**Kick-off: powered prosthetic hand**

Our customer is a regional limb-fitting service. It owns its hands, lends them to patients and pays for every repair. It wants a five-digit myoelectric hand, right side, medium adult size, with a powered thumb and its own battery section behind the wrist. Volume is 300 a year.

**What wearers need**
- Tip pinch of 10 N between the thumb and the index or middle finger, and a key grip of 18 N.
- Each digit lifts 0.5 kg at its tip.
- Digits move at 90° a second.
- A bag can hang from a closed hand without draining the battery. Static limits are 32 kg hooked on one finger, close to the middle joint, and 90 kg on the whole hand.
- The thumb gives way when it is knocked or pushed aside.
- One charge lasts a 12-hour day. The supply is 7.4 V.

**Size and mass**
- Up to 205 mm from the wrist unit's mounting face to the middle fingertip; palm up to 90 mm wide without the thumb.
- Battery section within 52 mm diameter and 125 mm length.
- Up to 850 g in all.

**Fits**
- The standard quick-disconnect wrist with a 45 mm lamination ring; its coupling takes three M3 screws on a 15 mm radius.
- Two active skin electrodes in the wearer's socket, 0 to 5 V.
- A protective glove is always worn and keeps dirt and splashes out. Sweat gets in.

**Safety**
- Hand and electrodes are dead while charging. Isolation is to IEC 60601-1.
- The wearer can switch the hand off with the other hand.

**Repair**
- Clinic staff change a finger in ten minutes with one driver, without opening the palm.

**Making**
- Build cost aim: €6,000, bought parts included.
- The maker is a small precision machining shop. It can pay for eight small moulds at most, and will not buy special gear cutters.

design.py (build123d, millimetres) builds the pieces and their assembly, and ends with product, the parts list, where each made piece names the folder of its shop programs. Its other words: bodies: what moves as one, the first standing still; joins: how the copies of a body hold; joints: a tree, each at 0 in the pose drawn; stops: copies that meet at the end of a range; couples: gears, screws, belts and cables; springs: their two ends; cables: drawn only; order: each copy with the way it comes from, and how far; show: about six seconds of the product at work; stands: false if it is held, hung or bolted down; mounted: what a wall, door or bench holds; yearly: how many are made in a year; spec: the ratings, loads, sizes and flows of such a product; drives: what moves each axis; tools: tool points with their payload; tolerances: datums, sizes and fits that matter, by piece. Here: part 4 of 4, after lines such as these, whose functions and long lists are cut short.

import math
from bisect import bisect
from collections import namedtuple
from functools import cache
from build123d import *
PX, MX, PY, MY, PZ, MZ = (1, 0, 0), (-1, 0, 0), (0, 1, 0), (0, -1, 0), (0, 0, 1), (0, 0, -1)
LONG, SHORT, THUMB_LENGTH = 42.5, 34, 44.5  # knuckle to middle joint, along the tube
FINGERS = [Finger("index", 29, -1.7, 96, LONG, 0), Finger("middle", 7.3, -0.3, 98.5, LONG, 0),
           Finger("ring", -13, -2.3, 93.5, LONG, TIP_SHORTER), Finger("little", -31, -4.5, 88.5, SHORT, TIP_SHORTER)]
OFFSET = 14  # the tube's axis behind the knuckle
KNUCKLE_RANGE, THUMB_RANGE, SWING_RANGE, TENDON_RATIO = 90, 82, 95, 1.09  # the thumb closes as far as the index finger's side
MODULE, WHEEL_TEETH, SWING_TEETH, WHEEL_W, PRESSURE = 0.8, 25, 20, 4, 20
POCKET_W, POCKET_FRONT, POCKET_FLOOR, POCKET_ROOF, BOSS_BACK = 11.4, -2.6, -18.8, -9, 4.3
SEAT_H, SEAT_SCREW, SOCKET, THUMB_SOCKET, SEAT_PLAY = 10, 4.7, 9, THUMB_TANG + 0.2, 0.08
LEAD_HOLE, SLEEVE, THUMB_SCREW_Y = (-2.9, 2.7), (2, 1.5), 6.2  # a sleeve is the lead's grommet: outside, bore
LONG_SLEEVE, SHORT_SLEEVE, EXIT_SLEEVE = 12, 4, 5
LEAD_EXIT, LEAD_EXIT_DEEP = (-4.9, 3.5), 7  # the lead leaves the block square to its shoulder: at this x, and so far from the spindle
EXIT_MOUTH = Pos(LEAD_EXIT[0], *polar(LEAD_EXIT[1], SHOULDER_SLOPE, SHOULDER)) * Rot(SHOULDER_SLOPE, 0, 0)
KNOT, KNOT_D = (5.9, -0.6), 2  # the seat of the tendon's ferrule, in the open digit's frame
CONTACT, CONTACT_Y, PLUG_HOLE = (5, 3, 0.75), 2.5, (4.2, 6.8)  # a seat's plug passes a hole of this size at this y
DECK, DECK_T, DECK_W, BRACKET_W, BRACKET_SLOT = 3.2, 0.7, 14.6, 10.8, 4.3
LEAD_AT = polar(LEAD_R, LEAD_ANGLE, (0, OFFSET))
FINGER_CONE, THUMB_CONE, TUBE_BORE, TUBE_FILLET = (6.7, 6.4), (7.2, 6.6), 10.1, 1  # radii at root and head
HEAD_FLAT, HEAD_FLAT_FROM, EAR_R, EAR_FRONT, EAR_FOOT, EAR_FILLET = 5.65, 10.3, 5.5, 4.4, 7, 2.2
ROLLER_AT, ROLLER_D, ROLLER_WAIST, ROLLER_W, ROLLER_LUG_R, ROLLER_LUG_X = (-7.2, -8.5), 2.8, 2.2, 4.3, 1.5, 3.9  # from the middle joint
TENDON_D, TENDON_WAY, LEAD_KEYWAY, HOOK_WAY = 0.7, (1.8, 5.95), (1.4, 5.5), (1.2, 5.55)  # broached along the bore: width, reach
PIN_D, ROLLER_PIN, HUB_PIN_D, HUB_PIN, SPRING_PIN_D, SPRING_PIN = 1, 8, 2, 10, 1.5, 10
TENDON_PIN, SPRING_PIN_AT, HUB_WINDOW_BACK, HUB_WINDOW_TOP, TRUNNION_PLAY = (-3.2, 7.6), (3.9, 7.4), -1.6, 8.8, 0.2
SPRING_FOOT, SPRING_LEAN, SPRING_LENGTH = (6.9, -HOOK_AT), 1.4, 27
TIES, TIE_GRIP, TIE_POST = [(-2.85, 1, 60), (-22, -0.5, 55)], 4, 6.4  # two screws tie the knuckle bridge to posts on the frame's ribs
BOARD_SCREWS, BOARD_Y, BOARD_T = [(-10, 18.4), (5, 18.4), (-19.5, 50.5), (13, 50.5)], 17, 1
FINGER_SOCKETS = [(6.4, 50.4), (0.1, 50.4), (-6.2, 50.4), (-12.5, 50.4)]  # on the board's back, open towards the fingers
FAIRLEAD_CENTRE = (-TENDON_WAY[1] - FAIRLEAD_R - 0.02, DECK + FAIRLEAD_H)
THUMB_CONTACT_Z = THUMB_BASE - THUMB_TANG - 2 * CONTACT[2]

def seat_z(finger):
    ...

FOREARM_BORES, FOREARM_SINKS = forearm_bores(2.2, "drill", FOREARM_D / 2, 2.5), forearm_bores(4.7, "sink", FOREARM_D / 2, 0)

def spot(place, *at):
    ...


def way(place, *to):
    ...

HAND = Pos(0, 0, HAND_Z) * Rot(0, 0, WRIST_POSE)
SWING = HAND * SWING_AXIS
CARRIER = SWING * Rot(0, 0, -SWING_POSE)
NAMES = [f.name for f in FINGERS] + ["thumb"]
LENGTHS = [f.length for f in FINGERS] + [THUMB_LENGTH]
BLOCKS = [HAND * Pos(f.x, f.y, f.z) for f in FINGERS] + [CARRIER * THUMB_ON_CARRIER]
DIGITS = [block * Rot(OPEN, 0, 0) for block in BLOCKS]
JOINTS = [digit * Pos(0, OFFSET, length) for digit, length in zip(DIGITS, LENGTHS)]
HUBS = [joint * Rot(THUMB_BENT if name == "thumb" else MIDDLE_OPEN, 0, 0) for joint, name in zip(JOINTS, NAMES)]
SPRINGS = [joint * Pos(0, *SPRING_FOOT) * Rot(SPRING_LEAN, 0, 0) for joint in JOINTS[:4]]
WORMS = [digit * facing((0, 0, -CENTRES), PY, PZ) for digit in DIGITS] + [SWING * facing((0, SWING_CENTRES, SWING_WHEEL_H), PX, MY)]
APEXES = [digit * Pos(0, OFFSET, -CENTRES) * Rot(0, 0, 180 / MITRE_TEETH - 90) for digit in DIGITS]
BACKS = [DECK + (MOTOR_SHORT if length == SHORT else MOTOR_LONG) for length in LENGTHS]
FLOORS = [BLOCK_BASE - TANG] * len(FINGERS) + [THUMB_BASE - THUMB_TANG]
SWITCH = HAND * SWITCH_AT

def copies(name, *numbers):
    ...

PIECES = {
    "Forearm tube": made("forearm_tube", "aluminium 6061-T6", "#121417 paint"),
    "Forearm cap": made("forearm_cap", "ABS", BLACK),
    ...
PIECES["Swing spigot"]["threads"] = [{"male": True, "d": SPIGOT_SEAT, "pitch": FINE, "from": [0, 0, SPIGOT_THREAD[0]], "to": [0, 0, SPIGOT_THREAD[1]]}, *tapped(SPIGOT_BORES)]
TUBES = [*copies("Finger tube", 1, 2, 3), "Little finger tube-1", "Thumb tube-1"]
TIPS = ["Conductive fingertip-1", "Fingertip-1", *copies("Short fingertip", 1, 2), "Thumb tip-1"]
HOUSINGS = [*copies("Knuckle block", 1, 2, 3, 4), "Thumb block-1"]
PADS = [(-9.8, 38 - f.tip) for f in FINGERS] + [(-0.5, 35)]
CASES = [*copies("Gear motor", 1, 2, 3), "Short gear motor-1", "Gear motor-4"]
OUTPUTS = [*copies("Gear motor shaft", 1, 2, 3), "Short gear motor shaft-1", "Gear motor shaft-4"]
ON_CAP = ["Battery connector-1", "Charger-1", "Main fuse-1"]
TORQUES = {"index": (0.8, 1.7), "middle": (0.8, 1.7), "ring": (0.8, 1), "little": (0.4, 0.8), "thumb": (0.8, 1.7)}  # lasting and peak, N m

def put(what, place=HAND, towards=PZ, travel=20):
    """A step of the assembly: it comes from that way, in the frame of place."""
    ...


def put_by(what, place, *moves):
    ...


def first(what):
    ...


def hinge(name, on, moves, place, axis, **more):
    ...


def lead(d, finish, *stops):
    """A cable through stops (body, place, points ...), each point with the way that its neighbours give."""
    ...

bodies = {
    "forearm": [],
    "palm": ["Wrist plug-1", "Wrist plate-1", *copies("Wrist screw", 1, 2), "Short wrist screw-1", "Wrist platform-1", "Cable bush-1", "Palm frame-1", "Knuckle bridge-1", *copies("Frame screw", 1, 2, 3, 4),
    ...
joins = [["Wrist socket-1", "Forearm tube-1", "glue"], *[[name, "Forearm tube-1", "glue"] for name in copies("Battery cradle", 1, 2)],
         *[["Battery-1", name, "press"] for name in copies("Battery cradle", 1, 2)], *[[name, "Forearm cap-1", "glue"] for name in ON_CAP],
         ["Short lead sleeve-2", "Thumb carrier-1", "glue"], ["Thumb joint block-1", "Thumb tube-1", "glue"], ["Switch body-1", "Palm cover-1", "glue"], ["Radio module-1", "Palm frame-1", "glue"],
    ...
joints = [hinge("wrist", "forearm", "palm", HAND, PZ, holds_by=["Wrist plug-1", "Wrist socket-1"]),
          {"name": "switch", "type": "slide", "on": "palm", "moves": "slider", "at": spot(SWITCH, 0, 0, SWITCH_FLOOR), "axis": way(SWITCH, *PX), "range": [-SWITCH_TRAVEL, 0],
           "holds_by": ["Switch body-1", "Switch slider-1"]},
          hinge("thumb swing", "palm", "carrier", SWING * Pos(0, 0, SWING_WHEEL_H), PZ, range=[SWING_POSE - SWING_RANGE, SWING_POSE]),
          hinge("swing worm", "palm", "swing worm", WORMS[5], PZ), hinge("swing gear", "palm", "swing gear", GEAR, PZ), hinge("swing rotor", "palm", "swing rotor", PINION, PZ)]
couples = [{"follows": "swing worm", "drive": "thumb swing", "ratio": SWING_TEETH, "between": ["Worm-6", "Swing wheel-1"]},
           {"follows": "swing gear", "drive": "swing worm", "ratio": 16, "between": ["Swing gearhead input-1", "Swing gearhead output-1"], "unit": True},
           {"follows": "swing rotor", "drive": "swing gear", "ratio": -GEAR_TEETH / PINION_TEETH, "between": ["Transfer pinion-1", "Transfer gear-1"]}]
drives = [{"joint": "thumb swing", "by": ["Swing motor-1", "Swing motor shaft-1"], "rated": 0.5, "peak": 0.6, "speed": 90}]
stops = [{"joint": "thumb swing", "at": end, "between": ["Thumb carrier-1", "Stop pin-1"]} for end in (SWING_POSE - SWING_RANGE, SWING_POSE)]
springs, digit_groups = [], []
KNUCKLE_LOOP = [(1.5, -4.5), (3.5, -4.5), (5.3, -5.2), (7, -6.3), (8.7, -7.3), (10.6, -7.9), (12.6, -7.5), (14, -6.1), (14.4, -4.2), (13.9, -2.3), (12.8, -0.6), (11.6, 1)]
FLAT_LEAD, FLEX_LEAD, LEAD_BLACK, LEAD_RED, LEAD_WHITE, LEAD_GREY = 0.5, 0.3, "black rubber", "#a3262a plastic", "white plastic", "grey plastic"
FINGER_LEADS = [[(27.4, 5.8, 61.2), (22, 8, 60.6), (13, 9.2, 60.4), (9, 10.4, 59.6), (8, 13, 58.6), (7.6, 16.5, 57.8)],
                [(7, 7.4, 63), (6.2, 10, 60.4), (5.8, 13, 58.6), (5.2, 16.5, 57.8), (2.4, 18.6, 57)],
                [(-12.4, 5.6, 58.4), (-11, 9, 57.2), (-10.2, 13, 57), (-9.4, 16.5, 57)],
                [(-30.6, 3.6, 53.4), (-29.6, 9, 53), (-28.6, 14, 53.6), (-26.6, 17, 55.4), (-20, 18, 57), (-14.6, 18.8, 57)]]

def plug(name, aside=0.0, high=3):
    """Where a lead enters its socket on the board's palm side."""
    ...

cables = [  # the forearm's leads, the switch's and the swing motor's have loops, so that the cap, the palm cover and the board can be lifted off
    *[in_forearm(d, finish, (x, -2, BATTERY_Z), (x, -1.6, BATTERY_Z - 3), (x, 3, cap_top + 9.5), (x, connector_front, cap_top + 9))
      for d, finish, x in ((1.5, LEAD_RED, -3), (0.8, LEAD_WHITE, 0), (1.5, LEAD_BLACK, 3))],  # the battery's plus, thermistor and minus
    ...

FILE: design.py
for i, name in enumerate(NAMES):
    n, thumb, block_at, digit, joint, hub = i + 1, name == "thumb", BLOCKS[i], DIGITS[i], JOINTS[i], HUBS[i]
    base, link, tip_link, knuckle = "carrier" if thumb else "palm", name if thumb else f"{name} finger", name if thumb else f"{name} fingertip", "thumb flexion" if thumb else f"{name} knuckle"
    own, back, floor = lambda piece: f"{piece}-{n}", BACKS[i], FLOORS[i]
    front_bush, rear_bush, motor_bush = own("Worm bush"), own("Wide worm bush"), own("Motor bush")
    worm_mitre, motor_mitre = copies("Mitre gear", n, 5 + n)
    flange_screws, tip_screws = (copies(piece, 2 * n - 1, 2 * n) for piece in ("Flange screw", "Tip screw"))
    grommet = "Short lead sleeve-1" if thumb else own("Lead sleeve")
    bodies[base] += [HOUSINGS[i], grommet, *map(own, ("Worm sector", "Lock screw", "Sector pin", "Spindle", "Exit sleeve", "Digit contact", "Seat contact"))]
    bodies[link] = [TUBES[i], own("Worm bracket"), own("Knuckle guard"), CASES[i], front_bush, rear_bush, motor_bush, *flange_screws]
    bodies[f"{name} worm"] = [own("Worm"), own("Worm shaft"), worm_mitre]
    bodies[f"{name} rotor"] = [motor_mitre, OUTPUTS[i]]
    bodies.setdefault(tip_link, []).extend([TIPS[i], *map(own, ("Hub outer half", "Hub inner half", "Tendon pin", "Hub pin")), *tip_screws])
    joins += [[own("Spindle"), own("Worm sector"), "press"], [own("Sector pin"), own("Worm sector"), "press"],
              *[[bush_name, own("Worm bracket"), "press"] for bush_name in (front_bush, rear_bush, motor_bush)],
              *[[piece, HOUSINGS[i], "glue"] for piece in (own("Digit contact"), grommet, own("Exit sleeve"), own("Sector pin"))], [own("Seat contact"), "Thumb carrier-1" if thumb else "Knuckle bridge-1", "glue"],
              [worm_mitre, own("Worm shaft"), "glue"], [motor_mitre, OUTPUTS[i], "glue"]]
    joints += [hinge(knuckle, base, link, digit, PX, range=[0, THUMB_RANGE if thumb else KNUCKLE_RANGE]),
               hinge(f"{name} worm", link, f"{name} worm", WORMS[i], PZ), hinge(f"{name} rotor", link, f"{name} rotor", APEXES[i], PZ)]
    couples += [{"follows": f"{name} worm", "drive": knuckle, "ratio": WHEEL_TEETH, "between": [own("Worm"), own("Worm sector")]},
                {"follows": f"{name} rotor", "drive": f"{name} worm", "ratio": 1, "between": [motor_mitre, worm_mitre]}]
    drives.append({"joint": knuckle, "by": [CASES[i], OUTPUTS[i]], "rated": TORQUES[name][0], "peak": TORQUES[name][1],
                   "speed": 90})
    # The wide bush is pressed with a ram through the empty seat opposite, the other with a ram through the wide bush. The mitre gear is bonded to its shaft beforehand.
    digit_groups += [{"group": f"{name} shaft", "steps": [first(own("Worm shaft")), put(worm_mitre, digit, PY)]},
                     {"group": f"{name} block", "steps": [first(HOUSINGS[i]), put(own("Exit sleeve"), block_at), put(grommet, block_at, MZ), put(own("Digit contact"), block_at, MZ)]}]
    steps = [first(own("Worm bracket")), put_by(rear_bush, digit, (0, -2.2, 0), (0, 0, -12)), put_by(front_bush, digit, (0, 2.2, 0), (0, 0, -12)), put(motor_bush, digit, MZ),
             put(own("Worm sector"), digit), put(own("Worm"), digit, MZ), put(f"@{name} shaft", digit, PY, 25), put(motor_mitre, digit, PY), put([CASES[i], OUTPUTS[i]], digit, PZ, 25),
             put(TUBES[i], digit, PZ, 50), *[put(screw_name, digit, PZ, 9) for screw_name in flange_screws], put(own("Knuckle guard"), digit, PY, 35),
             put(own("Spindle"), digit, PX), put(f"@{name} block", block_at, MY, 30), put(own("Sector pin"), digit, PX), put(own("Lock screw"), digit, PX),
             put("Thumb joint block-1", joint, MY) if thumb else put(own("Motor cap"), digit), put(own("Hub inner half"), hub, MX)]
    if thumb:
        bodies[link].append("Thumb joint block-1")
    else:
        bodies[base].append(own("Finger screw"))
        bodies[link] += map(own, ("Tendon roller", "Short pin", "Return spring", "Motor cap"))
        joins += [[own("Short pin"), TUBES[i], "press"], [own("Motor cap"), CASES[i], "glue"]]
        joints.append(hinge(f"{name} middle joint", link, tip_link, joint, PX, range=[0, round(KNUCKLE_RANGE * TENDON_RATIO, 1)]))
        couples.append({"follows": f"{name} middle joint", "drive": knuckle, "ratio": TENDON_RATIO, "cable": True})  # its levers change: it comes to 88 degrees at 90
        stops += [{"joint": knuckle, "at": KNUCKLE_RANGE, "between": [own("Worm bracket"), HOUSINGS[i]]}, {"joint": f"{name} middle joint", "at": 0, "between": [own("Hub inner half"), TUBES[i]]}]
        # The spring is hooked in the tube and on the hub's pin, and bends over the motor's cap; it is drawn straight
        springs.append({"copy": own("Return spring"), "from": [link, spot(SPRINGS[i], 0, 0, 0)], "to": [tip_link, spot(SPRINGS[i], 0, 0, SPRING_LENGTH)]})
        steps += [put(own("Tendon roller"), joint, MY), put(own("Short pin"), joint, PX)]
        # The tendon is a loop of pre-stretched braided cord, with its ferrule crimped on a length gauge.
        channel = [(7.9, DECK + 0.4), *[(OFFSET - 5.5, z) for z in (FAIRLEAD_CENTRE[1] + 0.4, DECK + 6, LENGTHS[i] + ROLLER_AT[1] - 2, LENGTHS[i] + ROLLER_AT[1])]]
        cables += [lead(TENDON_D, "#c9cdd2 plastic", (base, digit, (x, *KNOT), (x, 7.1, 1.1)), (link, digit, *[(x, *at) for at in channel]),
                        (tip_link, hub, (3 * x, TENDON_PIN[0] - (HUB_PIN_D + TENDON_D) / 2, TENDON_PIN[1]))) for x in (-0.4, 0.4)]
    from_block = [(*LEAD_HOLE, floor), (*LEAD_HOLE, POCKET_FLOOR - 0.4), (LEAD_HOLE[0] - 0.1, 1.6, POCKET_FLOOR + 0.7), (-3.6, -0.9, POCKET_FLOOR + 0.9), (-4.4, POCKET_FRONT + 0.4, POCKET_FLOOR + 2.8),
                  (-4.7, POCKET_FRONT + 0.3, POCKET_ROOF - 3.6), (-4.7, -1.7, POCKET_ROOF - 1.9), (-4.8, -0.2, POCKET_ROOF - 1.1), *[spot(EXIT_MOUTH, 0, 0, -deep) for deep in (EXIT_SLEEVE - 0.4, 3, 1)]]
    in_digit = [*[(LEAD_EXIT[0], *at) for at in KNUCKLE_LOOP], *[(*LEAD_AT, z) for z in (DECK, DECK + 2, back - 2, back - 0.4)], (LEAD_AT[0] + 1.4, LEAD_AT[1] + 1, back + 0.6), (-1, OFFSET - 0.8, back + 0.3)]
    cables.append(lead(FLEX_LEAD, LEAD_BLACK, (base, block_at, *from_block), (link, digit, *in_digit)))  # bedded in silicone in the pocket's corner and in the deck's notch; only its loop moves
    if thumb:  # a loose loop behind the carrier follows the swing
        loop = [(10.8, 15.2, 32.2), (9.8, 11.4, 30.4), (9, 7.4, 27.8), (6, 7.5, 29.5), (6, 10.5, 34), (6.4, 10.5, 39), (6.4, 8, 43)]
        cables.append(lead(FLAT_LEAD, LEAD_BLACK, ("palm", HAND, plug("thumb", high=0.8), *loop), (base, block_at, *[(*LEAD_HOLE, THUMB_CONTACT_Z - deep) for deep in (SHORT_SLEEVE + 0.6, SHORT_SLEEVE - 1, -0.3)])))
    else:
        f, (x, z) = FINGERS[i], FINGER_SOCKETS[i]
        seat = [(f.x, f.y + CONTACT_Y + CONTACT[1] / 2, seat_z(f) - SOCKET + 0.5), (f.x, f.y + PLUG_HOLE[1] - 1.4, seat_z(f) - SOCKET + 0.3), (f.x, f.y + PLUG_HOLE[1], seat_z(f) - SEAT_H)]
        cables.append(lead(FLAT_LEAD, LEAD_BLACK, ("palm", HAND, *seat, *FINGER_LEADS[i], (x, BOARD_Y + 2, z + 4.2), (x, BOARD_Y + 1.8, z + 1))))
    steps += [put([own("Tendon pin"), own("Hub pin")], hub, PX), put(own("Hub outer half"), hub, PX), *[put(own("Return spring"), joint, PY)] * (not thumb), put(TIPS[i], hub), put(tip_screws, hub, PX)]
    digit_groups.append({"group": name, "steps": steps})

order = [
    *digit_groups,
    {"group": "spigot", "steps": [first("Swing spigot-1"), put("Swing wheel-1", SWING), put("Clutch spring-1", SWING), put("Clutch spring-2", SWING), put("Clutch nut-1", SWING)]},
    {"group": "transfer", "steps": [first("Transfer case-1"), put(["Swing motor-1", "Swing motor shaft-1"], HAND, PX), put("Transfer pinion-1", HAND, MX)]},
    {"group": "carrier", "steps": [first("Thumb carrier-1"), put("Upper swing bush-1", SWING), put("Magnet-1", SWING), put("Short lead sleeve-2", BLOCKS[4], MZ), put("Seat contact-5", BLOCKS[4]),
                                   put("@thumb", BLOCKS[4], PZ, 45), put("Frame screw-5", BLOCKS[4], MZ)]},
    {"group": "frame", "steps": [first("Palm frame-1"), put("Angle sensor-1", SWING, MZ), put("Radio module-1", HAND, PX)]},
    {"group": "palm cover", "steps": [first("Palm cover-1"), put(["Switch body-1", "Switch slider-1"], SWITCH, MZ, 10)]},
    {"group": "hand", "steps": [
        first("Wrist platform-1"), put("Cable bush-1"), put("Lower swing bush-1", SWING), put_by("Wide worm bush-6", HAND, (2.2, 0, 0), (0, 0, 12)), put_by("Worm bush-6", HAND, (-2.2, 0, 0), (0, 0, 12)),
        put("@spigot", SWING), put("Worm-6", HAND, (0, 0.5, 0.866)), put(["Swing gearhead-1", "Swing gearhead output-1", "Swing gearhead input-1"], HAND, MX, 35),
        put("Swing shroud-1", SWING, PZ, 25), put("Flange screw-11"), put("@transfer", HAND, MX, 30), put(copies("Case screw", 1, 2), HAND, MZ), put_by("Transfer gear-1", HAND, (-2.9, 0, 0), (0, 0, 30)), put("Transfer lid-1", HAND, MX),
        put(copies("Small screw", 5, 6), HAND, MX), put("@carrier", SWING, PZ, 30), put("Foot screw-1", CARRIER, MY),
        {"put": ["@frame"], "path": [way(SWING, 0, 0, 1.6), way(HAND, 0, 50, 0)]}, put("Frame screw-4", HAND, MZ), put("Pivot screw-1", SWING), put("Stop pin-1", SWING, PZ, 9), put("Wrist plate-1", HAND, MZ), put("Wrist plug-1", HAND, MZ),
        put([*copies("Wrist screw", 1, 2), "Short wrist screw-1"], HAND, MZ, 40), put("Knuckle bridge-1", HAND, MY, 40), put(copies("Tie screw", 1, 2)), put(copies("Frame screw", 1, 2, 3), HAND, PY),
        put(copies("Seat contact", 1, 2, 3, 4)), put("Control board-1", HAND, PY), put(copies("Small screw", 1, 2, 3, 4), HAND, PY),
        put("Back cover-1", HAND, PY, 45), put(copies("Cover screw", 1, 2, 3), HAND, PY), put("@palm cover", HAND, MY, 45), put("Cover screw-4", HAND, MY),
        *[put(f"@{f.name}", travel=45) for f in FINGERS], put(copies("Finger screw", 1, 2, 3, 4), HAND, MY)]},
    {"group": "end cap", "steps": [first("Forearm cap-1"), put(["Charge socket-1", "Electrode socket-1"], HAND, MZ), put(copies("Socket nut", 1, 2)), put(ON_CAP)]},
    first("Forearm tube-1"), put("Wrist socket-1"), put("Battery cradle-2", HAND, MZ, 90), put("Battery cradle-1", HAND, MZ, 50), put("Battery-1", HAND, MZ, 95), put("@end cap", HAND, MZ),
    *[put(f"Cap screw-{n}", Location(), -Vector(bore.way)) for n, bore in enumerate(FOREARM_BORES, 1)], put("@hand", HAND, PZ, 30),
]


def grasp(index, middle, ring, little, flexion, swing, seconds, **more):
    return {"move": {**{f"{f.name} knuckle": angle for f, angle in zip(FINGERS, (index, middle, ring, little))}, "thumb flexion": flexion, "thumb swing": swing, **more}, "seconds": seconds}


TIE_FACES = [[x + TIE_POST / 2 - 0.7, y, z] for x, y, z in TIES]  # the bridge stands on both posts, so the step between them is held close in both pieces

product = {
    "name": "Myoelectric prosthetic hand", "yearly": 300, "pieces": PIECES, "bodies": bodies, "joins": joins, "joints": joints, "stops": stops, "couples": couples, "drives": drives, "springs": springs,
    "tools": [{"on": name, "at": spot(hub, 0, *pad), "payload_kg": 0.5} for name, hub, pad in zip(TIPS, HUBS, PADS)],
    "cables": cables, "order": order,
    "show": [grasp(0, 0, 0, 0, 0, -45, 0.8), grasp(40, 8, 8, 8, 37.5, -45, 0.9),  # thumb into opposition, tip pinch
             grasp(10, 10, 10, 10, 10, 10, 0.9), grasp(55, 88, 88, 88, 81, 10, 1.4),  # key grip
             grasp(0, 88, 88, 88, 70, 10, 1.1, wrist=-30), grasp(0, 0, 0, 0, 0, 0, 1.4, wrist=0)],  # pointing, open hand
    "tolerances": {"together": [[block, "Worm sector"] for block in ("Knuckle block", "Thumb block")],
                   **{name: {"datums": TIE_FACES[:1], "features": [{"at": TIE_FACES[1], "place": 0.015}]} for name in ("Palm frame", "Knuckle bridge")}},
    "stands": False, "mounted": ["Forearm tube-1"],  # it is held or worn by the forearm, not bolted down
    "spec": {"grams": 720, "volts": 7.4,
             # 32 kg hooked on one finger, in the crook of its tube, 32 mm from the knuckle: 10 N m and 1000 N on the sector's teeth. If one tooth takes it all, its root (1.9 x 4) has 370 MPa.
             # Dowel and fitted screw take 2.9 kN each, in double shear: 460 and 205 MPa; they bear on the bronze with 360 and 240.
             "loads": [{"on": TUBES[1], "newtons": 314, "way": way(DIGITS[1], *PY), "at": spot(DIGITS[1], 0, OFFSET - FINGER_CONE[1], LONG - HEAD_FLAT_FROM)},
                       {"on": "Knuckle bridge-1", "newtons": 883, "way": way(HAND, *PZ), "at": spot(HAND, 0, -14, FINGERS[2].z)}]},  # 90 kg on the hand
}
